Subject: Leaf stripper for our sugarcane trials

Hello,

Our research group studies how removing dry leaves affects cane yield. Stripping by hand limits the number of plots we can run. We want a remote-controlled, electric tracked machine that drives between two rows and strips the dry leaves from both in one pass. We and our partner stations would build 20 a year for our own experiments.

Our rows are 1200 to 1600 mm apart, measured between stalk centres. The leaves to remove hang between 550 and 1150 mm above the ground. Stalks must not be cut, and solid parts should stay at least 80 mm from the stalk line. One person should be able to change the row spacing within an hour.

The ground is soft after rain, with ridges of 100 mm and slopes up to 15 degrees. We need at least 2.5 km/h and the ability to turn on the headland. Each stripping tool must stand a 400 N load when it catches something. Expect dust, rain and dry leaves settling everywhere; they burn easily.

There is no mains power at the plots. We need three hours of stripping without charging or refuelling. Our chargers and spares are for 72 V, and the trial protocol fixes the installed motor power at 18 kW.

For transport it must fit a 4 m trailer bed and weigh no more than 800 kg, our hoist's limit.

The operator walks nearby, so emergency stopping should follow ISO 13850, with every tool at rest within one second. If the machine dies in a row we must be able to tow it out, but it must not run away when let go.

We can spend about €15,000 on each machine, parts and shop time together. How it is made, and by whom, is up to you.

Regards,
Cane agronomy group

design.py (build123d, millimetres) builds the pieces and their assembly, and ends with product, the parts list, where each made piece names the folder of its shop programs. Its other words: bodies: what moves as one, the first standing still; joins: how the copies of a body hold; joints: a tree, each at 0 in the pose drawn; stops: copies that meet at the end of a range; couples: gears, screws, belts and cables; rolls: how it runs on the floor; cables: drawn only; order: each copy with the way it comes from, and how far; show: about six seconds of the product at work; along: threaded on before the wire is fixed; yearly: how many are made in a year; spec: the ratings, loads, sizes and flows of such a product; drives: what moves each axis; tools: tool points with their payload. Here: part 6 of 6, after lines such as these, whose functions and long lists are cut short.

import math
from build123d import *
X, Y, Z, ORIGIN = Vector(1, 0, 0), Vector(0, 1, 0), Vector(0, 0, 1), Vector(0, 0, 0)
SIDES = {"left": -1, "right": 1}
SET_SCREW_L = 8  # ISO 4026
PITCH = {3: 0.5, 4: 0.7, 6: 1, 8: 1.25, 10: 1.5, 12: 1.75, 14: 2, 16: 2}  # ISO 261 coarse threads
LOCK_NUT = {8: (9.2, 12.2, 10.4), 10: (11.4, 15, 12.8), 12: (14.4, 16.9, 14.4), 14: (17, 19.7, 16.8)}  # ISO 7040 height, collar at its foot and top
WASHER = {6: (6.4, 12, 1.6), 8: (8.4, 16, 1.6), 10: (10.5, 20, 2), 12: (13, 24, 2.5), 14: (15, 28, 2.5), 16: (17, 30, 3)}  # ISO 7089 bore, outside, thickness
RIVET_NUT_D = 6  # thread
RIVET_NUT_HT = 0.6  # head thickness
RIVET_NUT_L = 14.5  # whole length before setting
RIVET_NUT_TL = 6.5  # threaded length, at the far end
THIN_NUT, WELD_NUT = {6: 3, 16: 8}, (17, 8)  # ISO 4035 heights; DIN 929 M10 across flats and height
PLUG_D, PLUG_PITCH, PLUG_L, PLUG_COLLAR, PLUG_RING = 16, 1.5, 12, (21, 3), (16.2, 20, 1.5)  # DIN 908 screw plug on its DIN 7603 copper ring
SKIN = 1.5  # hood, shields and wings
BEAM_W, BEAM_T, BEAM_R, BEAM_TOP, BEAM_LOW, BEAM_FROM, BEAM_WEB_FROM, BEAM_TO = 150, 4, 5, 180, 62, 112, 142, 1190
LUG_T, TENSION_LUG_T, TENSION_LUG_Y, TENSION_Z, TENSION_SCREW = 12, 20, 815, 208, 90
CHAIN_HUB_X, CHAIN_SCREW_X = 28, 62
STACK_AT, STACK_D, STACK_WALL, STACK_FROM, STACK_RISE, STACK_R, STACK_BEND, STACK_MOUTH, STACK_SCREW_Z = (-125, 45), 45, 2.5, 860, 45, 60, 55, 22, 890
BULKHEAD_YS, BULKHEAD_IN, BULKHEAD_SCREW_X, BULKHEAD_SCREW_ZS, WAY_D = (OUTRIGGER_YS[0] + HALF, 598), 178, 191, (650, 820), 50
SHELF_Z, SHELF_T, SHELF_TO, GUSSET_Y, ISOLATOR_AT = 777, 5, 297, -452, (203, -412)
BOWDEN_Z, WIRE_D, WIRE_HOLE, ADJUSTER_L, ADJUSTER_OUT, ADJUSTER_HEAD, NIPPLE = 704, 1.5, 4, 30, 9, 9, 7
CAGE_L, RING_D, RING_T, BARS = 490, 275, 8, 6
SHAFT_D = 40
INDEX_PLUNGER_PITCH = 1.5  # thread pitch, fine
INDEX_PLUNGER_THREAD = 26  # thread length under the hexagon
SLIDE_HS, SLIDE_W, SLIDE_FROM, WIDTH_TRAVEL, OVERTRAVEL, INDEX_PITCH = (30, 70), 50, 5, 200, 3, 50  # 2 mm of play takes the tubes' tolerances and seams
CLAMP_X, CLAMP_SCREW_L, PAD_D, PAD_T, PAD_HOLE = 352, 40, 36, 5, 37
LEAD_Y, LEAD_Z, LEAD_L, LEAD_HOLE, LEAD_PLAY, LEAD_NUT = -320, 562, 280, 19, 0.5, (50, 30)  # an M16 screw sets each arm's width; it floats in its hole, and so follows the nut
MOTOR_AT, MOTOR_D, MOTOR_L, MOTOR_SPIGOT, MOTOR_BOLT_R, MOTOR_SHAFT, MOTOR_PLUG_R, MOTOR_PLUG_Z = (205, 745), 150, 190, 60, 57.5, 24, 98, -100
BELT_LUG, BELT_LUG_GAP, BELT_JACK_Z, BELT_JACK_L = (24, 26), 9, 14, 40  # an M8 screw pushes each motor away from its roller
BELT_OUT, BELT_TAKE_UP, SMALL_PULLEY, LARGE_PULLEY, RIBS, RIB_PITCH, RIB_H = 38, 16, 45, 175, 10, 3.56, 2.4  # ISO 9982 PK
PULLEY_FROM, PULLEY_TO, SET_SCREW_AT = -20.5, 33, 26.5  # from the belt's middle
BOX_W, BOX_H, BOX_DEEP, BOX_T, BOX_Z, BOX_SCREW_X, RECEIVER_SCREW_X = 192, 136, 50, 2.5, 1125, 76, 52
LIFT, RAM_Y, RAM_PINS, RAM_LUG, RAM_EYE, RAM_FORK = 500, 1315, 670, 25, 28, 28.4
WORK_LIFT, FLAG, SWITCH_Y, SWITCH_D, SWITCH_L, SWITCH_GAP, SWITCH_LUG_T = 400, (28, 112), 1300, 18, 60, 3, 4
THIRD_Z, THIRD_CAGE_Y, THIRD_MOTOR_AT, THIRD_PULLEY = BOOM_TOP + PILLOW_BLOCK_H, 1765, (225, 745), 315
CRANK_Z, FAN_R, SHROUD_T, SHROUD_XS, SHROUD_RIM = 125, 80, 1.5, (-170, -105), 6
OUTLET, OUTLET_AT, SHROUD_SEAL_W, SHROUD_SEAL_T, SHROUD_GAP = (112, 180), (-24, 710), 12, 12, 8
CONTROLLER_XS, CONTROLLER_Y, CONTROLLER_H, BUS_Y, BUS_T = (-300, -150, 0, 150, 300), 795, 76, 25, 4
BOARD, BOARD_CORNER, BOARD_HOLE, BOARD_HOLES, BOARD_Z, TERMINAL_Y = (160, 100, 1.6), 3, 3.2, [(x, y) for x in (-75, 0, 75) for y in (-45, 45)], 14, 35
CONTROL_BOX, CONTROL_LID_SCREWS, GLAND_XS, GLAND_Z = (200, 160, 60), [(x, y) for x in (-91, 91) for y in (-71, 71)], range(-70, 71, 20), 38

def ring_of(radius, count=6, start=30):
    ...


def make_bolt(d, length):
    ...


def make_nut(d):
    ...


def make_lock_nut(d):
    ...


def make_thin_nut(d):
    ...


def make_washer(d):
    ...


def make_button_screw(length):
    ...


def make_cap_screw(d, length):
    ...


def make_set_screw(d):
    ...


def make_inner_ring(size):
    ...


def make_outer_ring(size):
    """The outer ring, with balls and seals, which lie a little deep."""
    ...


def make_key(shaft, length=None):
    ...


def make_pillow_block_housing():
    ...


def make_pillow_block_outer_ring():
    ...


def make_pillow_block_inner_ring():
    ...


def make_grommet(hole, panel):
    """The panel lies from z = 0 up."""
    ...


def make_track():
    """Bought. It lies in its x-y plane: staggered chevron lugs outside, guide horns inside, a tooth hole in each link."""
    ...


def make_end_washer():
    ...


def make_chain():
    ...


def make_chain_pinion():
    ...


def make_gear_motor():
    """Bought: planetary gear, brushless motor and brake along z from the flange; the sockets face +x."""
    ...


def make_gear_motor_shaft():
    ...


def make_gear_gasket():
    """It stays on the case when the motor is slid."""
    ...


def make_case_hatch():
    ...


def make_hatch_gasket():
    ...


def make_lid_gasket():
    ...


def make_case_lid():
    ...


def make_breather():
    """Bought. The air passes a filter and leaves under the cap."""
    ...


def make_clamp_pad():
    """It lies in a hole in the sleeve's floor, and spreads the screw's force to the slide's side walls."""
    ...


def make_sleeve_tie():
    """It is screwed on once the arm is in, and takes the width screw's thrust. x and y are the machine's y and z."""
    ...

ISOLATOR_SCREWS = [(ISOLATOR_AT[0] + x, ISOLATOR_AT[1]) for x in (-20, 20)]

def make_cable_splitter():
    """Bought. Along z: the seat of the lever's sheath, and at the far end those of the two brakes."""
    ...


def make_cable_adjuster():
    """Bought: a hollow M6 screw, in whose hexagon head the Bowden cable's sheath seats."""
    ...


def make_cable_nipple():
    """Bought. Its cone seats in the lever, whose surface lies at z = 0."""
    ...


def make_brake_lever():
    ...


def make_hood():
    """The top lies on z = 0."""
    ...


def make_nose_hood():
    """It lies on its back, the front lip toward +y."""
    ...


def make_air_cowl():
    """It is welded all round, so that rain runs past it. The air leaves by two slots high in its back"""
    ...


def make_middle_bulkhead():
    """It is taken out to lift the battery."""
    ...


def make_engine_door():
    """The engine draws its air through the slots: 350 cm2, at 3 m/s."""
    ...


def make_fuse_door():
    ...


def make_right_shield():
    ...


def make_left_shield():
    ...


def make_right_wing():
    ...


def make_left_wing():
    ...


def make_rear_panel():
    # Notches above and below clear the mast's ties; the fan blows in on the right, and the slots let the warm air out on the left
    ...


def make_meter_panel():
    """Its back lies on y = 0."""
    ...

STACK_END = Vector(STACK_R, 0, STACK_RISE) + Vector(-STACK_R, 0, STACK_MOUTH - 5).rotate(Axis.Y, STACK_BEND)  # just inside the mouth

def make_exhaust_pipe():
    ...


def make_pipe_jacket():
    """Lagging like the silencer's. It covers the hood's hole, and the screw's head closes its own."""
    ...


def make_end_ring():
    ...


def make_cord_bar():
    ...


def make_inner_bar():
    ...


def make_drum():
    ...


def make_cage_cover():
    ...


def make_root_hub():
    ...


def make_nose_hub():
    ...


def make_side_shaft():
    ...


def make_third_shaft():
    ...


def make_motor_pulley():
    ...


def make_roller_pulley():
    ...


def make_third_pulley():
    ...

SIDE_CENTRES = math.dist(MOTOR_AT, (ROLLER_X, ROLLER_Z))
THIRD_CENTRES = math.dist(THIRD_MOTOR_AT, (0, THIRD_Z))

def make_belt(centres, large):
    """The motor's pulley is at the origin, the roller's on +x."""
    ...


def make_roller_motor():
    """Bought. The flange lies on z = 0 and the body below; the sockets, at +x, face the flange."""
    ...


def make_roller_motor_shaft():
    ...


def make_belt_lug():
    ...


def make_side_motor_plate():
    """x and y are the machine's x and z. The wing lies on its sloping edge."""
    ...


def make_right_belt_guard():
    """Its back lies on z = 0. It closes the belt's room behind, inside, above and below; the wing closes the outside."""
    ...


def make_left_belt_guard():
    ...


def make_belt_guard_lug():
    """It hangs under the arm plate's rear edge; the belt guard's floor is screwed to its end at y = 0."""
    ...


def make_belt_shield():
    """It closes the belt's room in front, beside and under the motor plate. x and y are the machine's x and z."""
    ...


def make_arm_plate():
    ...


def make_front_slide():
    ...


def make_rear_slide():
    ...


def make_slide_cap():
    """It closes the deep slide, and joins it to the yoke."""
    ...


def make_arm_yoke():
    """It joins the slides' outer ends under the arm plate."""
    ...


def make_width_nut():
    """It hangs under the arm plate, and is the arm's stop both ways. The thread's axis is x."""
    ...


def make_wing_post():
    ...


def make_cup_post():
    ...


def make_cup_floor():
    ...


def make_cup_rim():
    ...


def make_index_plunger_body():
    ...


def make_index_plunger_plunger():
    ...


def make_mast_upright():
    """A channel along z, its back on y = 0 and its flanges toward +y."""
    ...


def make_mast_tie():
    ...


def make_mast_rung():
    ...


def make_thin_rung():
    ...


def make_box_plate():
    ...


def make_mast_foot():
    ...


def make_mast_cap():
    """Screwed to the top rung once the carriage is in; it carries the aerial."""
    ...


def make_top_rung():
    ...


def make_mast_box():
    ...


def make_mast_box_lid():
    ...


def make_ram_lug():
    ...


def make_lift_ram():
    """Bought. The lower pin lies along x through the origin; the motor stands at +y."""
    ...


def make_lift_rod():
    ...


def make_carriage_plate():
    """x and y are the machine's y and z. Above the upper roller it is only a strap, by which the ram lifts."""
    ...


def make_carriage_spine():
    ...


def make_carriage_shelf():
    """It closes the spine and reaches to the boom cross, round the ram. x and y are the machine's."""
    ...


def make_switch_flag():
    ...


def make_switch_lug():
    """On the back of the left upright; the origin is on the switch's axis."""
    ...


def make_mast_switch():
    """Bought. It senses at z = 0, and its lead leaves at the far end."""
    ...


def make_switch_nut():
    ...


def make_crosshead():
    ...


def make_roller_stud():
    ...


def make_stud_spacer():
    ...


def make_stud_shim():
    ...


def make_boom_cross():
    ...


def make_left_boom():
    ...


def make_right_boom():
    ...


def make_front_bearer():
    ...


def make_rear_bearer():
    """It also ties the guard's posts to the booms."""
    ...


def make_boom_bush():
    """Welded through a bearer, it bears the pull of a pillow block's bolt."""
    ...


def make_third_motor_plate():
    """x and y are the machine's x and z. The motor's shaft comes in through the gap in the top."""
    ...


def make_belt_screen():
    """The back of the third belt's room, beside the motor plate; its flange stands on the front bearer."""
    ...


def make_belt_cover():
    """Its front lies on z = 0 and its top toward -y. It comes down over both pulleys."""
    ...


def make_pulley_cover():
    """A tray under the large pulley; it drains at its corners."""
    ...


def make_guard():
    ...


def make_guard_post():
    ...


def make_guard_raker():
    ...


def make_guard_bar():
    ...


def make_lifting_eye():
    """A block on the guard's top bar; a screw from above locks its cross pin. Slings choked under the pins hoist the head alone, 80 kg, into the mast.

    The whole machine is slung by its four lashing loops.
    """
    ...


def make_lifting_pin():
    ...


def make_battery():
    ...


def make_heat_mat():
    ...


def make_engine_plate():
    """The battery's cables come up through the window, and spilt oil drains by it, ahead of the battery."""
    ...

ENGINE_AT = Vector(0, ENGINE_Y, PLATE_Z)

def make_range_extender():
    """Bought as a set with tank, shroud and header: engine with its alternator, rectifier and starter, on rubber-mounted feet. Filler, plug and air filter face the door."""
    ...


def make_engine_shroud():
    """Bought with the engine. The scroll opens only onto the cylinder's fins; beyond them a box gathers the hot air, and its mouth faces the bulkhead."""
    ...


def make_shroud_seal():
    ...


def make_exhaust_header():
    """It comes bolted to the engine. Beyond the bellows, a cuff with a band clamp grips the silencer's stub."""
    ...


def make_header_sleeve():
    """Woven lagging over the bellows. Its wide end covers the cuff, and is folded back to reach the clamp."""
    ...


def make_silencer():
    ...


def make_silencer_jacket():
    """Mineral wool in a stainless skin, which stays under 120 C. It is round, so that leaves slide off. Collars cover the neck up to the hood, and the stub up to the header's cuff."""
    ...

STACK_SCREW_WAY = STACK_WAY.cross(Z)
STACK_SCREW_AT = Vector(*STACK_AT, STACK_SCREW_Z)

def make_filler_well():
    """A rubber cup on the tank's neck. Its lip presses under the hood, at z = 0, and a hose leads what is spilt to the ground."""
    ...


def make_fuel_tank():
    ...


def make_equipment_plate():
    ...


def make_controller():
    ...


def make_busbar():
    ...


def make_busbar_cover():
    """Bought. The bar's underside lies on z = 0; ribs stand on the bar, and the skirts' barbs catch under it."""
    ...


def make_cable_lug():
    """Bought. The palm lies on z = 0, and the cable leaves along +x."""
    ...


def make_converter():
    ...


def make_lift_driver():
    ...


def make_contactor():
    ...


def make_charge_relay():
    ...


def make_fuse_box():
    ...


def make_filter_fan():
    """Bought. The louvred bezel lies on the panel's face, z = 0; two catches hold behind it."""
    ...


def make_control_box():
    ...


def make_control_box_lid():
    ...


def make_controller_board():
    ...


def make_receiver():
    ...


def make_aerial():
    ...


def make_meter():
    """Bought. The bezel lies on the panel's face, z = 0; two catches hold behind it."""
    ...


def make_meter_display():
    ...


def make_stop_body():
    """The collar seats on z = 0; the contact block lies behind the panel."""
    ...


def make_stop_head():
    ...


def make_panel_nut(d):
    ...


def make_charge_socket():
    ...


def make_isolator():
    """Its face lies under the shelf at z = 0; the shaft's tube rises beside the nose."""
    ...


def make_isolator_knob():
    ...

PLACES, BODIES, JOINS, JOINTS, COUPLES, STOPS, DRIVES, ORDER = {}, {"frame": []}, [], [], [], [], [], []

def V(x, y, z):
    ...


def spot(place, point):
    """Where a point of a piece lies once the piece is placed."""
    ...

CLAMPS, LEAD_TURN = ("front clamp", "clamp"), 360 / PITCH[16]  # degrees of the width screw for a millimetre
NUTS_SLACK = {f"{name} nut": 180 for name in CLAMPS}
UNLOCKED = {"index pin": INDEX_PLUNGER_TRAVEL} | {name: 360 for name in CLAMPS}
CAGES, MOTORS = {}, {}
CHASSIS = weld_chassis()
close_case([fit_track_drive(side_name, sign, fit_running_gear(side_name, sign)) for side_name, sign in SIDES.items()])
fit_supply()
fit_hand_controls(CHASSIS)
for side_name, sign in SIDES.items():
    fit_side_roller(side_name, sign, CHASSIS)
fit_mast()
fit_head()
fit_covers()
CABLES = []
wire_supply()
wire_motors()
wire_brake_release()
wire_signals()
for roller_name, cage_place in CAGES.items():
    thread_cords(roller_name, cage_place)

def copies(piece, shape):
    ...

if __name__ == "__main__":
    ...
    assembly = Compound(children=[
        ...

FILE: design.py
        *copies("Bolt M12x35", make_bolt(12, 35)),  # Bolt M12x35
        *copies("End washer", make_end_washer()),  # End washer
        *copies("Gear gasket", make_gear_gasket()),  # Gear gasket
        *copies("Gear motor", make_gear_motor()),  # Gear motor
        *copies("Gear motor shaft", make_gear_motor_shaft()),  # Gear motor shaft
        *copies("Chain pinion", make_chain_pinion()),  # Chain pinion
        *copies("Set screw M6x8", make_set_screw(6)),  # Set screw M6x8
        *copies("Chain", make_chain()),  # Chain
        *copies("Track", make_track()),  # Track
        *copies("Bolt M10x40", make_bolt(10, 40)),  # Bolt M10x40
        *copies("Nut M10", make_nut(10)),  # Nut M10
        *copies("Hatch gasket", make_hatch_gasket()),  # Hatch gasket
        *copies("Case hatch", make_case_hatch()),  # Case hatch
        *copies("Screw M6x10", make_button_screw(10)),  # Screw M6x10
        *copies("Case lid", make_case_lid()),  # Case lid
        *copies("Lid gasket", make_lid_gasket()),  # Lid gasket
        *copies("Breather", make_breather()),  # Breather
        *copies("Screw M6x12", make_button_screw(12)),  # Screw M6x12
        *copies("Battery", make_battery()),  # Battery
        *copies("Bolt M10x16", make_bolt(10, 16)),  # Bolt M10x16
        *copies("Engine plate", make_engine_plate()),  # Engine plate
        *copies("Heat mat", make_heat_mat()),  # Heat mat
        *copies("Screw M6x20", make_button_screw(20)),  # Screw M6x20
        *copies("Range extender", make_range_extender()),  # Range extender
        *copies("Engine shroud", make_engine_shroud()),  # Engine shroud
        *copies("Shroud seal", make_shroud_seal()),  # Shroud seal
        *copies("Exhaust header", make_exhaust_header()),  # Exhaust header
        *copies("Header sleeve", make_header_sleeve()),  # Header sleeve
        *copies("Fuel tank", make_fuel_tank()),  # Fuel tank
        *copies("Silencer", make_silencer()),  # Silencer
        *copies("Silencer jacket", make_silencer_jacket()),  # Silencer jacket
        *copies("Filler well", make_filler_well()),  # Filler well
        *copies("Equipment plate", make_equipment_plate()),  # Equipment plate
        *copies("Middle bulkhead", make_middle_bulkhead()),  # Middle bulkhead
        *copies("Motor controller", make_controller()),  # Motor controller
        *copies("Control box", make_control_box()),  # Control box
        *copies("Converter", make_converter()),  # Converter
        *copies("Lift driver", make_lift_driver()),  # Lift driver
        *copies("Contactor", make_contactor()),  # Contactor
        *copies("Fuse box", make_fuse_box()),  # Fuse box
        *copies("Charge relay", make_charge_relay()),  # Charge relay
        *copies("Busbar", make_busbar()),  # Busbar
        *copies("Busbar cover", make_busbar_cover()),  # Busbar cover
        *copies("Cable lug", make_cable_lug()),  # Cable lug
        *copies("Controller board", make_controller_board()),  # Controller board
        *copies("Screw M3x8", make_cap_screw(3, 8)),  # Screw M3x8
        *copies("Control box lid", make_control_box_lid()),  # Control box lid
        *copies("Screw M4x12", make_cap_screw(4, 12)),  # Screw M4x12
        *copies("Brake lever", make_brake_lever()),  # Brake lever
        *copies("Washer M8", make_washer(8)),  # Washer M8
        *copies("Bolt M8x35", make_bolt(8, 35)),  # Bolt M8x35
        *copies("Lock nut M8", make_lock_nut(8)),  # Lock nut M8
        *copies("Cable adjuster", make_cable_adjuster()),  # Cable adjuster
        *copies("Thin nut M6", make_thin_nut(6)),  # Thin nut M6
        *copies("Cable nipple", make_cable_nipple()),  # Cable nipple
        *copies("Cable splitter", make_cable_splitter()),  # Cable splitter
        *copies("Isolator", make_isolator()),  # Isolator
        *copies("Isolator knob", make_isolator_knob()),  # Isolator knob
        *copies("Arm plate", make_arm_plate()),  # Arm plate
        *copies("Arm yoke", make_arm_yoke()),  # Arm yoke
        *copies("Width nut", make_width_nut()),  # Width nut
        *copies("Sleeve tie", make_sleeve_tie()),  # Sleeve tie
        *copies("Washer M16", make_washer(16)),  # Washer M16
        *copies("Width screw", make_bolt(16, LEAD_L)),  # Width screw
        *copies("Screw M10x25", make_cap_screw(10, 25)),  # Screw M10x25
        *copies("Belt lug", make_belt_lug()),  # Belt lug
        *copies("Bolt M8x40", make_bolt(8, BELT_JACK_L)),  # Bolt M8x40
        *copies("Nut M8", make_nut(8)),  # Nut M8
        *copies("Front slide", make_front_slide()),  # Front slide
        *copies("Rear slide", make_rear_slide()),  # Rear slide
        *copies("Slide cap", make_slide_cap()),  # Slide cap
        *copies("Side motor plate", make_side_motor_plate()),  # Side motor plate
        *copies("Belt guard lug", make_belt_guard_lug()),  # Belt guard lug
        *copies("Belt shield", make_belt_shield()),  # Belt shield
        *copies("Wing post", make_wing_post()),  # Wing post
        *copies("Cup post", make_cup_post()),  # Cup post
        *copies("Pillow block housing", make_pillow_block_housing()),  # Pillow block housing
        *copies("Pillow block outer ring", make_pillow_block_outer_ring()),  # Pillow block outer ring
        *copies("Pillow block inner ring", make_pillow_block_inner_ring()),  # Pillow block inner ring
        *copies("Washer M14", make_washer(14)),  # Washer M14
        *copies("Bolt M14x50", make_bolt(14, 50)),  # Bolt M14x50
        *copies("Lock nut M14", make_lock_nut(14)),  # Lock nut M14
        *copies("Side shaft", make_side_shaft()),  # Side shaft
        *copies("Key 12x8x40", make_key(SHAFT_D)),  # Key 12x8x40
        *copies("Roller motor", make_roller_motor()),  # Roller motor
        *copies("Roller motor shaft", make_roller_motor_shaft()),  # Roller motor shaft
        *copies("Bolt M8x25", make_bolt(8, 25)),  # Bolt M8x25
        *copies("Motor pulley", make_motor_pulley()),  # Motor pulley
        *copies("Roller pulley", make_roller_pulley()),  # Roller pulley
        *copies("Side belt", make_belt(SIDE_CENTRES, LARGE_PULLEY)),  # Side belt
        *copies("Left belt guard", make_left_belt_guard()),  # Left belt guard
        *copies("Index plunger body", make_index_plunger_body()),  # Index plunger body
        *copies("Index plunger pin", make_index_plunger_plunger()),  # Index plunger pin
        *copies("Bolt M12x40", make_bolt(12, CLAMP_SCREW_L)),  # Bolt M12x40
        *copies("Nut M12", make_nut(12)),  # Nut M12
        *copies("Clamp pad", make_clamp_pad()),  # Clamp pad
        *copies("Cup floor", make_cup_floor()),  # Cup floor
        *copies("Cup rim", make_cup_rim()),  # Cup rim
        *copies("End ring", make_end_ring()),  # End ring
        *copies("Drum", make_drum()),  # Drum
        *copies("Inner bar", make_inner_bar()),  # Inner bar
        *copies("Cord bar", make_cord_bar()),  # Cord bar
        *copies("Root hub", make_root_hub()),  # Root hub
        *copies("Cage cover", make_cage_cover()),  # Cage cover
        *copies("Nose hub", make_nose_hub()),  # Nose hub
        *copies("Screw M12x35", make_cap_screw(12, 35)),  # Screw M12x35
        *copies("Right belt guard", make_right_belt_guard()),  # Right belt guard

        *copies("Rear panel", make_rear_panel()),  # Rear panel
        *copies("Filter fan", make_filter_fan()),  # Filter fan
        *copies("Screw M6x16", make_button_screw(16)),  # Screw M6x16
        *copies("Large grommet", make_grommet(WAY_D, SKIN)),  # Large grommet
        *copies("Mast foot", make_mast_foot()),  # Mast foot
        *copies("Mast upright", make_mast_upright()),  # Mast upright
        *copies("Ram lug", make_ram_lug()),  # Ram lug
        *copies("Mast tie", make_mast_tie()),  # Mast tie
        *copies("Mast rung", make_mast_rung()),  # Mast rung
        *copies("Box plate", make_box_plate()),  # Box plate
        *copies("Thin rung", make_thin_rung()),  # Thin rung
        *copies("Top rung", make_top_rung()),  # Top rung
        *copies("Switch lug", make_switch_lug()),  # Switch lug
        *copies("Mast switch", make_mast_switch()),  # Mast switch
        *copies("Mast switch nut", make_switch_nut()),  # Mast switch nut
        *copies("Bolt M10x60", make_bolt(10, 60)),  # Bolt M10x60
        *copies("Mast box", make_mast_box()),  # Mast box
        *copies("Receiver", make_receiver()),  # Receiver
        *copies("Small grommet", make_grommet(14, BOX_T)),  # Small grommet
        *copies("Mast box lid", make_mast_box_lid()),  # Mast box lid
        *copies("Boom cross", make_boom_cross()),  # Boom cross
        *copies("Carriage plate", make_carriage_plate()),  # Carriage plate
        *copies("Carriage spine", make_carriage_spine()),  # Carriage spine
        *copies("Carriage shelf", make_carriage_shelf()),  # Carriage shelf
        *copies("Switch flag", make_switch_flag()),  # Switch flag
        *copies("Crosshead", make_crosshead()),  # Crosshead
        *copies("Left boom", make_left_boom()),  # Left boom
        *copies("Right boom", make_right_boom()),  # Right boom
        *copies("Front bearer", make_front_bearer()),  # Front bearer
        *copies("Rear bearer", make_rear_bearer()),  # Rear bearer
        *copies("Boom bush", make_boom_bush()),  # Boom bush
        *copies("Third motor plate", make_third_motor_plate()),  # Third motor plate
        *copies("Guard", make_guard()),  # Guard
        *copies("Guard post", make_guard_post()),  # Guard post
        *copies("Guard raker", make_guard_raker()),  # Guard raker
        *copies("Guard bar", make_guard_bar()),  # Guard bar
        *copies("Lifting eye", make_lifting_eye()),  # Lifting eye
        *copies("Lifting pin", make_lifting_pin()),  # Lifting pin
        *copies("Screw M10x20", make_cap_screw(10, 20)),  # Screw M10x20
        *copies("Roller stud", make_roller_stud()),  # Roller stud
        *copies("Mast bearing outer", make_outer_ring("6203")),  # Mast bearing outer
        *copies("Mast bearing inner", make_inner_ring("6203")),  # Mast bearing inner
        *copies("Stud spacer", make_stud_spacer()),  # Stud spacer
        *copies("Stud shim", make_stud_shim()),  # Stud shim
        *copies("Lift ram", make_lift_ram()),  # Lift ram
        *copies("Lift rod", make_lift_rod()),  # Lift rod
        *copies("Bolt M12x60", make_bolt(12, 60)),  # Bolt M12x60
        *copies("Lock nut M12", make_lock_nut(12)),  # Lock nut M12
        *copies("Mast cap", make_mast_cap()),  # Mast cap
        *copies("Aerial", make_aerial()),  # Aerial
        *copies("Third shaft", make_third_shaft()),  # Third shaft
        *copies("Third pulley", make_third_pulley()),  # Third pulley
        *copies("Bolt M14x90", make_bolt(14, 90)),  # Bolt M14x90
        *copies("Belt screen", make_belt_screen()),  # Belt screen
        *copies("Third belt", make_belt(THIRD_CENTRES, THIRD_PULLEY)),  # Third belt
        *copies("Pulley cover", make_pulley_cover()),  # Pulley cover
        *copies("Belt cover", make_belt_cover()),  # Belt cover
        *copies("Meter panel", make_meter_panel()),  # Meter panel
        *copies("Meter", make_meter()),  # Meter
        *copies("Meter display", make_meter_display()),  # Meter display
        *copies("Left shield", make_left_shield()),  # Left shield
        *copies("Right shield", make_right_shield()),  # Right shield
        *copies("Engine door", make_engine_door()),  # Engine door
        *copies("Fuse door", make_fuse_door()),  # Fuse door
        *copies("Stop button", make_stop_body()),  # Stop button
        *copies("Stop button head", make_stop_head()),  # Stop button head
        *copies("Stop button nut", make_panel_nut(22)),  # Stop button nut
        *copies("Charge socket", make_charge_socket()),  # Charge socket
        *copies("Charge socket nut", make_panel_nut(30)),  # Charge socket nut
        *copies("Hood", make_hood()),  # Hood
        *copies("Air cowl", make_air_cowl()),  # Air cowl
        *copies("Exhaust pipe", make_exhaust_pipe()),  # Exhaust pipe
        *copies("Pipe jacket", make_pipe_jacket()),  # Pipe jacket
        *copies("Nose hood", make_nose_hood()),  # Nose hood
        *copies("Left wing", make_left_wing()),  # Left wing
        *copies("Right wing", make_right_wing()),  # Right wing
    ])


# ================================================================ The list of pieces
DARK, ORANGE, ZINC = "#33363c paint", "#eda12c paint", "zinc steel"
S235, S355, DC01, C45, AL_SHEET = "mild steel S235", "structural steel S355", "steel DC01", "steel C45", "aluminium 5052-H32"
BOLTS = [(8, 25), (8, 35), (8, 40), (10, 16), (10, 22), (10, 25), (10, 40), (10, 60), (12, 22), (12, 25), (12, 35), (12, 40), (12, 60), (14, 50), (14, 90)]
CAP_SCREWS = [(3, 8), (4, 12), (10, 20), (10, 25), (10, 35), (12, 35)]


def made(material, finish, *names, **more):
    return {name: {"folder": name.lower().replace(" ", "_"), "material": material, "finish": finish} | more for name in names}


def bought(what, material, finish, grams, **more):
    return {"bought": what, "material": material, "finish": finish, "grams": grams} | more


def thread(d, start, way, length, male=False, pitch=None):
    return {"male": male, "d": d, "pitch": pitch or PITCH[d], "from": list(Vector(start)), "to": list(Vector(start) + Vector(way) * length)}


GEAR_MOTOR = "brushless planetary gear motor 72 V 3 kW, 25:1, 120 rpm, with Hall sensors and 24 V 20 W spring brake with hand release"
ROLLER_MOTOR = "brushless motor 72 V 4 kW, 3000 rpm, with Hall sensors"
PILLOW_BLOCK = "pillow block UCP208, shaft 40, 49.2 high, bolts 137 apart"
PLUNGER = "index plunger M16x1.5, pin 10, travel 8, with rest position"
LIFT_RAM = "electric linear actuator 24 V 5 A, 2000 N, 15 mm/s, stroke 500, self-locking, with two limit switches and a 10 k position potentiometer"
MAST_SWITCH = "inductive proximity switch M18 x 1, flush, 5 mm, PNP normally open, 24 V 200 mA, IP67"
RANGE_EXTENDER = "petrol range extender 196 cc, 72 V dc 3.5 kW, with electric start, 24 V run line (ignition and fuel valve), tank with spill well, ducted cooling fan, and header with bellows, lagged over its clamp"
SILENCER = "spark-arresting silencer 80 x 150 for a 196 cc engine, lagged with its neck and stub, with two mounting ears"
TAIL_PIPE = "stainless tail pipe 45 x 2.5, bent 55 degrees, cross-drilled for M6, lagged with 10 mm of mineral wool in a stainless skin"
STOP_BUTTON = "emergency stop button 22 mm, 40 mm head, twist release, 2 NC, 24 V 6 A"
ISOLATOR = "battery isolator switch 96 V 500 A with auxiliary contact and extension shaft"
CONTROL_CASE = "sealed polycarbonate enclosure 200 x 160 x 64, IP65, with clear lid, brass inserts and sixteen cable glands"
METER = "panel tachometer 79 x 43, 24 V 1 W, red display"
P_CLIP = "P-clip 18 mm, band 15 wide, rubber-lined steel, M6"
AXLE_BEARING = "ball bearing 6208-2RS, 40 x 80 x 18"

PIECES = (
    made(S235, DARK, "Cross member", "Front cross", "Axle cheek", "Axle bracket", "Lower rail", "Under cross", "Lower cross", "Battery tray", "Battery bar", "Jack lug", "Mast bush", "Clip post", "Cup post", "Track beam", "Top bracket", "Lashing loop", "Case wrap", "Case side", "Case rim", "Stay lug",
         "Case stub", "Lower post", "Rear cross", "Deck cross", "Inner rail", "Outrigger", "Side rail", "Front post", "Rear post", "Top post", "Top rail", "Lip tab", "Top front cross", "Top rear cross", "Tie",
         "Stay", "Lock block", "Nose post", "Nose rail", "Nose cross", "Lever gusset", "Lever post", "Lever shelf", "Idler saddle", "Push plate", "Case hatch", "Case lid",
         "Arm plate", "Arm yoke", "Slide cap", "Clamp block", "Sleeve tie", "Belt lug", "Front bearer", "Rear bearer", "Side motor plate", "Wing post", "Mast foot", "Mast upright", "Ram lug", "Mast tie", "Mast rung", "Box plate", "Thin rung",
         "Top rung", "Mast cap", "Boom cross", "Carriage plate", "Carriage spine", "Carriage shelf", "Switch flag", "Switch lug", "Beam strut", "Crosshead", "Left boom", "Right boom", "Boom bush", "Third motor plate", "Guard", "Guard post", "Guard raker", "Guard bar", "Lifting eye")
    | made(S235, DARK, "Tension lug", threads=[thread(16, (0, TENSION_Z - BEAM_TOP, -TENSION_LUG_T / 2), Z, TENSION_LUG_T)])
    | made(S235, DARK, "Width nut", threads=[thread(16, X * (-LEAD_NUT[0] / 2), X, LEAD_NUT[0])])
    | made(AL_SHEET, "aluminium", "End ring", "Drum", "Cage cover", "Cup floor", "Cup rim", "Belt cover", "Engine plate", "Equipment plate", "Middle bulkhead")
    | made("aluminium 6063-T6", "aluminium", "Inner bar", "Cord bar")
    | made(S235, ZINC, "Stud spacer", "End washer")
    | made(C45, "#5f5232 paint", "Brake lever")
    | made(S355, DARK, "Idler hub", "Idler disc", "Axle housing", "Rear sleeve", "Front sleeve", "Front slide", "Rear slide")
    | made(C45, DARK, "Road wheel", "Sprocket hub", "Lifting pin")
    | made(C45, "blackened steel", "Root hub", "Nose hub")
    | made("wear steel 450 HB", DARK, "Sprocket")
    | made("wear steel 450 HB", "blackened steel", "Clamp pad")
    | made("hardened shaft steel", "chrome", "Wheel axle")
    | made("alloy steel 42CrMo4", "blackened steel", "Drive axle", "Side shaft", "Third shaft")
    | made("phosphor bronze", "bronze", "Roller stud")
    | made(DC01, ORANGE, "Hood", "Nose hood", "Air cowl", "Left shield", "Right shield", "Left wing", "Right wing")
    | made(AL_SHEET, DARK, "Left belt guard", "Right belt guard")
    | made(AL_SHEET, ORANGE, "Rear panel", "Engine door", "Fuse door")
    | made(DC01, DARK, "Mast box", "Mast box lid", "Belt shield", "Pulley cover", "Belt screen", "Front bulkhead", "Side bulkhead")
    | made(DC01, "#f0f0ee paint", "Meter panel")
    | made("rubber NBR", "black rubber", "Hatch gasket", "Lid gasket")
    | made("card", "card", "Gear gasket")
    | made("copper", "tin", "Busbar")
    | made("FR4", "green", "Controller board")
    | made(S235, DARK, "Belt guard lug")
    | {f"Bolt M{d}x{n}": {"bought": f"ISO4017 M{d}x{n}"} for d, n in BOLTS}
    | {f"Screw M6x{n}": {"bought": f"ISO7380 M6x{n}", "finish": "blackened steel"} for n in (10, 12, 16, 20)}
    | {f"Screw M{d}x{n}": {"bought": f"ISO4762 M{d}x{n}", "finish": "blackened steel"} for d, n in CAP_SCREWS}
    | {f"Nut M{d}": {"bought": f"ISO4032 M{d}"} for d in (8, 10, 12)}
    | {f"Thin nut M{d}": {"bought": f"ISO4035 M{d}"} for d in THIN_NUT}
    | {f"Set screw M{d}x{SET_SCREW_L}": {"bought": f"ISO4026 M{d}x{SET_SCREW_L}"} for d in (6, 8)}
    | {f"Lock nut M{d}": {"bought": f"ISO7040 M{d}"} for d in LOCK_NUT}
    | {f"Washer M{d}": {"bought": f"ISO7089 M{d}"} for d in WASHER}
    | {f"{use} bearing {ring}": {"bought": f"BEARING {size}"} for use, size in (("Wheel", "6204"), ("Mast", "6203")) for ring in ("inner", "outer")}
    | {
        "Tension screw": {"bought": f"ISO4017 M16x{TENSION_SCREW}"},
        "Cap screw M6x20": {"bought": "ISO4762 M6x20"},
        "Weld nut": bought("hexagon weld nut DIN 929 M10", "steel", DARK, 11, threads=[thread(10, ORIGIN, Z, WELD_NUT[1])]),
        "Oil plug": bought("screw plug DIN 908 M16x1.5", "steel", ZINC, 24, threads=[thread(PLUG_D, ORIGIN, -Z, PLUG_L, True, PLUG_PITCH)]),
        "Breather": bought("gearbox breather M10 with sintered filter and splash cap", "brass", "brass", 18, threads=[thread(10, ORIGIN, -Z, WELD_NUT[1], True)]),
        "Plug ring": bought("flat sealing ring DIN 7603 16 x 20 x 1.5, copper", "copper", "copper", 1.5),
        "Clinch nut": {"bought": "CLINCH M6"},
        "Rivet nut": bought("blind rivet nut M6, reduced head, sheet 0.5-3, steel", ZINC, ZINC, 3.36, threads=[thread(RIVET_NUT_D, Z * (RIVET_NUT_HT - RIVET_NUT_L + RIVET_NUT_TL), -Z, RIVET_NUT_TL)]),
        "P-clip band": bought(P_CLIP, ZINC, ZINC, 12.4),
        "P-clip liner": bought(P_CLIP, "rubber", "black rubber", 2.5, flexible=True),
        "Cable adjuster": bought("Bowden cable adjuster M6 x 30, for a 5 mm sheath", "brass", "nickel", 8, threads=[thread(6, ORIGIN, -Z, ADJUSTER_L, True)]),
        "Cable nipple": bought("pear nipple 7 x 7, soldered on the 1.5 mm wire of a Bowden cable", "brass", "brass", 2),
        "Cable splitter": bought("Bowden cable splitter 1 to 2, 18 x 102, with an equaliser", "aluminium", "black", 45),
        "Cable lug": bought("tubular cable lug 95 mm2, M10", "copper, tinned", "tin", 48),
        "Busbar cover": bought("clip-on insulating cover for a 25 x 4 busbar, with end caps and a window for the lug", "PVC", "grey plastic", 120, flexible=True),
        "Heat mat": bought("self-adhesive heat shield mat, 5 mm of glass fibre faced with aluminium foil", "glass fibre felt", "aluminium", 90),
        "Width screw": bought("hexagon screw DIN 933 M16 x 280, threaded to the head, greased", ZINC, ZINC, 410, threads=[thread(16, Z * -4, -Z, LEAD_L - 4, True)]),
        "Stud shim": bought("pack of shim rings 10.5 x 22, 2 thick in steps of 0.25", "steel", "steel", 5),
        "Axle bearing inner": bought(AXLE_BEARING, "bearing steel", "bright steel", 110),
        "Axle bearing outer": bought(AXLE_BEARING, "bearing steel", "bright steel", 260),
        "Axle seal": bought("rotary shaft seal 60 x 80 x 8, type AS, nbr", "rubber NBR", "black rubber", 35),
        "Wheel seal": bought("rotary shaft seal 20 x 47 x 7, type AS, nbr", "rubber NBR", "black rubber", 16),
        "Key 12x8x70": bought("parallel key DIN 6885 A 12 x 8 x 70", "steel", "steel", 51),
        "Key 12x8x40": bought("parallel key DIN 6885 A 12 x 8 x 40", "steel", "steel", 28),
        "Circlip": bought("shaft circlip DIN 471 40 x 1.75, groove 37.5 x 1.85", "spring steel", "blackened steel", 6, flexible=True),
        "Wheel circlip": bought("shaft circlip DIN 471 20 x 1.2, groove 19 x 1.3", "spring steel", "blackened steel", 1.3, flexible=True),
        "Track": bought("rubber track 200 x 72 x 44 with steel cords and forged core bars", "rubber", "#2b2926 rubber", 26000),
        "Chain": bought("roller chain 16B-1, simplex, 48 pitches", "steel", "grey steel", 3300),
        "Chain wheel": bought("sprocket 16B-1, 24 teeth, C45, bored 40 with two keyways and set screw", "steel", "steel", 4700, threads=[thread(8, (-35, 0, CHAIN_SCREW_X), X, 11.5)]),
        "Chain pinion": bought("sprocket 16B-1, 12 teeth, C45, hardened, bored 40 with keyway and set screw", "steel", "steel", 1500, threads=[thread(8, (0, 34, CHAIN_SCREW_X), -Y, 14)]),
        "Gear motor": bought(GEAR_MOTOR, "steel and aluminium", "#26282b paint", 17000),
        "Gear motor shaft": bought(GEAR_MOTOR, "steel", "steel", 1200),
        "Roller motor": bought(ROLLER_MOTOR, "steel and aluminium", "#1d1e21 paint", 9500, threads=[thread(8, (x, y, 0), -Z, 16) for x, y in ring_of(MOTOR_BOLT_R, 4, 45)]),
        "Roller motor shaft": bought(ROLLER_MOTOR, "steel", "steel", 410),
        "Motor pulley": bought("ribbed belt pulley 10PK, 45 mm, bored 24 with keyway", "steel", "blackened steel", 430, threads=[thread(6, (0, 22, SET_SCREW_AT), -Y, 10)]),
        "Roller pulley": bought("ribbed belt pulley 10PK, 175 mm, bored 40 with keyway", "aluminium", "black", 1900, threads=[thread(6, (0, 32, SET_SCREW_AT), -Y, 12)]),
        "Side belt": bought("ribbed belt 10PK680", "rubber", "black rubber", 140),
        "Third pulley": bought("ribbed belt pulley 10PK, 315 mm, bored 40 with keyway", "aluminium", "black", 4800, threads=[thread(6, (0, 32, SET_SCREW_AT), -Y, 12)]),
        "Third belt": bought("ribbed belt 10PK1215", "rubber", "black rubber", 250),
        "Pillow block housing": bought(PILLOW_BLOCK, "cast iron", "#23262a paint", 1380),
        "Pillow block outer ring": bought(PILLOW_BLOCK, "bearing steel 100Cr6 with rubber seals", "bright steel", 341),
        "Pillow block inner ring": bought(PILLOW_BLOCK, "bearing steel 100Cr6", "bright steel", 279),
        "Index plunger body": bought(PLUNGER, "zinc steel", ZINC, 38, threads=[thread(16, (0, 0, -1), -Z, INDEX_PLUNGER_THREAD - 1, True, INDEX_PLUNGER_PITCH)]),
        "Index plunger pin": bought(PLUNGER, "steel pin, blackened, with a pa6 knob", "black", 38),
        "Lift ram": bought(LIFT_RAM, "aluminium and zinc", "aluminium", 2400),
        "Mast switch": bought(MAST_SWITCH, "brass", "nickel", 45, threads=[thread(SWITCH_D, Z, Z, SWITCH_L - 11, True, 1)]),
        "Mast switch nut": bought("thin hexagon nut M18 x 1", "brass", "nickel", 8, threads=[thread(SWITCH_D, ORIGIN, Z, 4, pitch=1)]),
        "Lift rod": bought(LIFT_RAM, "stainless steel", "chrome", 1250),
        "Battery": bought("lithium iron phosphate battery 72 V 150 Ah in a flanged steel case, with lifting ears, its own 500 A fuse, BMS protection and thermistors", "steel", "#1f2a38 paint", 105000),
        "Range extender": bought(RANGE_EXTENDER, "cast aluminium", "#3a3b3d paint", 20500),
        "Engine shroud": bought(RANGE_EXTENDER, "aluminium", "#3a3b3d paint", 650),
        "Shroud seal": bought("frame of self-adhesive silicone foam strip 12 x 12, for 200 C", "silicone foam", "grey rubber", 25),
        "Exhaust header": bought(RANGE_EXTENDER, "stainless steel", "steel", 260),
        "Header sleeve": bought(RANGE_EXTENDER, "woven silica fibre", "#b8b2a0 paint", 60),
        "Silencer": bought(SILENCER, "steel", "#3a3b3d paint", 1300, threads=[thread(6, STACK_SCREW_AT + STACK_SCREW_WAY * 20, -STACK_SCREW_WAY, 6)]),
        "Silencer jacket": bought(SILENCER, "stainless steel over mineral wool", "#3a3b3d paint", 375),
        "Exhaust pipe": bought(TAIL_PIPE, "stainless steel 304", "#7a6a4c paint", 330),
        "Pipe jacket": bought(TAIL_PIPE, "stainless steel over mineral wool", "#3a3b3d paint", 85),
        "Filler well": bought(RANGE_EXTENDER, "rubber NBR", "black rubber", 50),
        "Fuel tank": bought(RANGE_EXTENDER, "steel", "#8a6a22 paint", 1500),
        "Motor controller": bought("brushless motor controller 72 V, 70 A rated, 150 A peak, CAN, with precharge, battery current limit, and electric braking when its enable input drops", "aluminium", "aluminium", 1600,
                                   threads=[thread(6, (0, s * BUS_Y, CONTROLLER_H), -Z, 12) for s in (-1, 1)]),
        "Converter": bought("dc converter 72 V to 24 V 300 W, isolated, with input fuse", "aluminium", "black paint", 850),
        "Lift driver": bought("reversing dc motor driver 24 V 15 A, CAN, with a supply relay on its enable input", "aluminium", "black paint", 300),
        "Contactor": bought("dc contactor 96 V 500 A, coil 24 V 6 W, with a 2 s off-delay and an auxiliary contact", "pa6", "black plastic", 520),
        "Charge relay": bought("sealed two-pole dc relay 120 V 60 A, normally open, coil 24 V 3 W", "pa6", "black plastic", 220),
        "Fuse box": bought("sealed fuse box 150 V dc with a 400 A main fuse, branch fuses of 63, 50 and 10 A, and a minus block", "pa6", "black plastic", 750),
        "Filter fan": bought("snap-in filter fan 24 V 15 W, 110 m3/h, IP54, for a 124 x 124 cut-out", "abs", "grey plastic", 550),
        "Control box": bought(CONTROL_CASE, "PC", "grey plastic", 420,
                              threads=[thread(4, (x, y, CONTROL_BOX[2]), -Z, 12) for x, y in CONTROL_LID_SCREWS] + [thread(3, (x, y, BOARD_Z), -Z, 9) for x, y in BOARD_HOLES]),
        "Control box lid": bought(CONTROL_CASE, "PC", "clear", 150),
        "Receiver": bought("industrial radio receiver 24 V 3 W, CAN, with two stop relays, sold as a set with its paired hand transmitter (two joysticks, switches for rollers, lift and engine, stop button)", "abs", "grey plastic", 200),
        "Aerial": bought("whip aerial 433 MHz with M6 stud", "steel", "black", 60, threads=[thread(6, ORIGIN, -Z, 8, True)]),
        "Meter": bought(METER, "abs", "#b9b8ac plastic", 45),
        "Meter display": bought(METER, "acrylic", "#7d1c26 plastic", 5),
        "Stop button": bought(STOP_BUTTON, "pa6", "black plastic", 42, threads=[thread(22, (0, 0, -0.5), -Z, 12.5, True, 1.5)]),
        "Stop button head": bought(STOP_BUTTON, "pa6", "red plastic", 14),
        "Stop button nut": bought(STOP_BUTTON, "pa6", "grey plastic", 4, threads=[thread(22, ORIGIN, Z, 6, pitch=1.5)]),
        "Charge socket": bought("charging socket 96 V 40 A with cap, M30 x 1.5, two pilot pins that the plug bridges last, and an NC switch that the plug opens", "pa6", "black plastic", 70, threads=[thread(30, (0, 0, -0.5), -Z, 13, True, 1.5)]),
        "Charge socket nut": bought("panel nut M30 x 1.5", "pa6", "black plastic", 5, threads=[thread(30, ORIGIN, Z, 6, pitch=1.5)]),
        "Isolator": bought(ISOLATOR, "pa6", "#4c4132 plastic", 380, threads=[thread(6, (x - ISOLATOR_AT[0], 0, 0), -Z, 10) for x, _ in ISOLATOR_SCREWS]),
        "Isolator knob": bought(ISOLATOR, "steel", "#7a5a3a paint", 110),
        "Large grommet": bought("rubber grommet for a 50 mm hole", "rubber", "black rubber", 12),
        "Small grommet": bought("rubber grommet for a 14 mm hole", "rubber", "black rubber", 2),
    }
)

product = {
    "name": "Inter-row sugarcane leaf stripper",
    "yearly": 20,
    "pieces": PIECES,
    "bodies": BODIES,
    "joins": JOINS,
    "joints": JOINTS,
    "stops": STOPS,
    "couples": COUPLES,
    "drives": DRIVES,
    "tools": [{"on": f"Drum-{k + 1}", "at": list(spot(place, (0, 0, CAGE_L / 2))), "payload_kg": 13} for k, place in enumerate(CAGES.values())],
    "rolls": {"along": [0, -1, 0], "wheels": [["left track", "Sprocket-1"], ["right track", "Sprocket-2"]]},
    # Rails. 72 V, 280 A at full power, which the controllers limit to 320 A together: battery with fuse and BMS > isolator > fuse box, 400 A >
    #   contactor > plus busbar; minus busbar > battery. These cables are 95 mm2 in silicone, with boots over their lugs. Neither pole is tied to the frame.
    #   Behind the isolator the fuse box feeds three branches, whose minus comes from the busbar by 25 mm2:
    #   range extender (49 A; 63 A fuse, 2 x 10 mm2), charging relay and socket (40 A; 50 A fuse, 2 x 6 mm2), converter (4 A; 10 A fuse, 2 x 1.5 mm2).
    #   24 V, 12 A: the converter supplies the controller board (3.2 A), the lift driver (5 A) and the fan (1 A).
    #   5 V, 0.1 A: the regulator on the controller board.
    # Motors. Five controllers stand under the covered busbars, from the left: left roller, left track, third roller, right track, right roller.
    #   Each reaches its motor by 3 x 10 mm2 (56 A rated, 115 A peak) and reads its Hall sensors by a 6-core lead.
    #   The lift driver feeds the ram, whose limit switches are inside, by 2 x 1.5 mm2. The ram's potentiometer and the mast switch reach the board by 3-core leads.
    # Board outputs: contactor (0.25 A), left and right brake (0.85 A each), the engine's starter relay and its run line (0.5 A), charging relay (0.13 A).
    #   The engine runs only while the run line holds its fuel valve open and its ignition unearthed; the board drops it when the battery is full.
    # One CAN lead with 24 V and two enable lines runs through the controllers to the lift driver; others reach the BMS, the meters and the receiver.
    #   The second enable line is the third roller's alone; it comes from the stop loop by way of the mast switch.
    # Stop loop: the isolator's auxiliary contact, side button, hood button, the charging socket's switch and the receiver's stop relay lie in series. When one opens,
    #   at once the engine stops, the brakes close, the lift driver's relay drops, and the controllers brake their motors, the rollers within half a second;
    #   2 s later the contactor opens. The board compares the loop with a second one through the buttons' and the receiver's other contacts,
    #   and reads the contactor's auxiliary contact; if they disagree it drops all its outputs.
    # Radio. The receiver comes as a set with its hand transmitter, which the operator carries; its stop relays open with the transmitter's stop button, or when the signal is lost.
    # Charging. A plug in the socket opens the stop loop, so that nothing moves. The relay's coil is fed through the plug's pilot bridge: without a plug both poles are dead.
    # One Bowden cable, split in two, frees both brakes by the same 10 mm for towing. The lever has no catch, so that a machine which is let go stands.
    "cables": CABLES,
    "order": ORDER,
    "show": [
        *[{"move": {f"{side} {lock}": to for side in SIDES for lock, to in locks.items()}, "seconds": 0.2} for locks in (NUTS_SLACK, UNLOCKED)],
        {"move": {f"{side} width screw": WIDTH_TRAVEL * LEAD_TURN for side in SIDES} | {"lift": LIFT}, "seconds": 1.6},
        *[{"move": {f"{side} {lock}": 0 for side in SIDES for lock in locks}, "seconds": 0.2} for locks in (UNLOCKED, NUTS_SLACK)],
        # Each side roller sweeps downward on its outer side, toward the foot of the cane.
        {"move": {"left roller": -720, "right roller": 720, "third roller": 720, "roll": 600}, "seconds": 4, "steady": True},
    ],
    "spec": {"grams": 630000, "volts": 72, "watts": 18000, "hot": {"Silencer-1": 350, "Exhaust header-1": 350, "Range extender-1": 110},  # the engine's figure is that of its crankcase
             "flows": [{"of": "exhaust gas", "bar": 0.05, "bore": 25, "in": [*STACK_AT, STACK_FROM], "out": list(spot(PLACES["Exhaust pipe"][0], STACK_END))},
                       {"of": "cooling air", "bar": 0.003, "bore": 6, "in": list(ENGINE_AT + V(SHROUD_XS[0] + 4, 30, CRANK_Z + 30)), "out": [OUTLET_AT[0], BULKHEAD_YS[0] + SKIN / 2, OUTLET_AT[1] - 50]}],
             "loads": [{"on": f"Drum-{k + 1}", "newtons": 400, "way": [0, 0, -1]} for k in range(3)] + [{"joint": f"{side} track", "newton_metres": 400} for side in SIDES]},
}
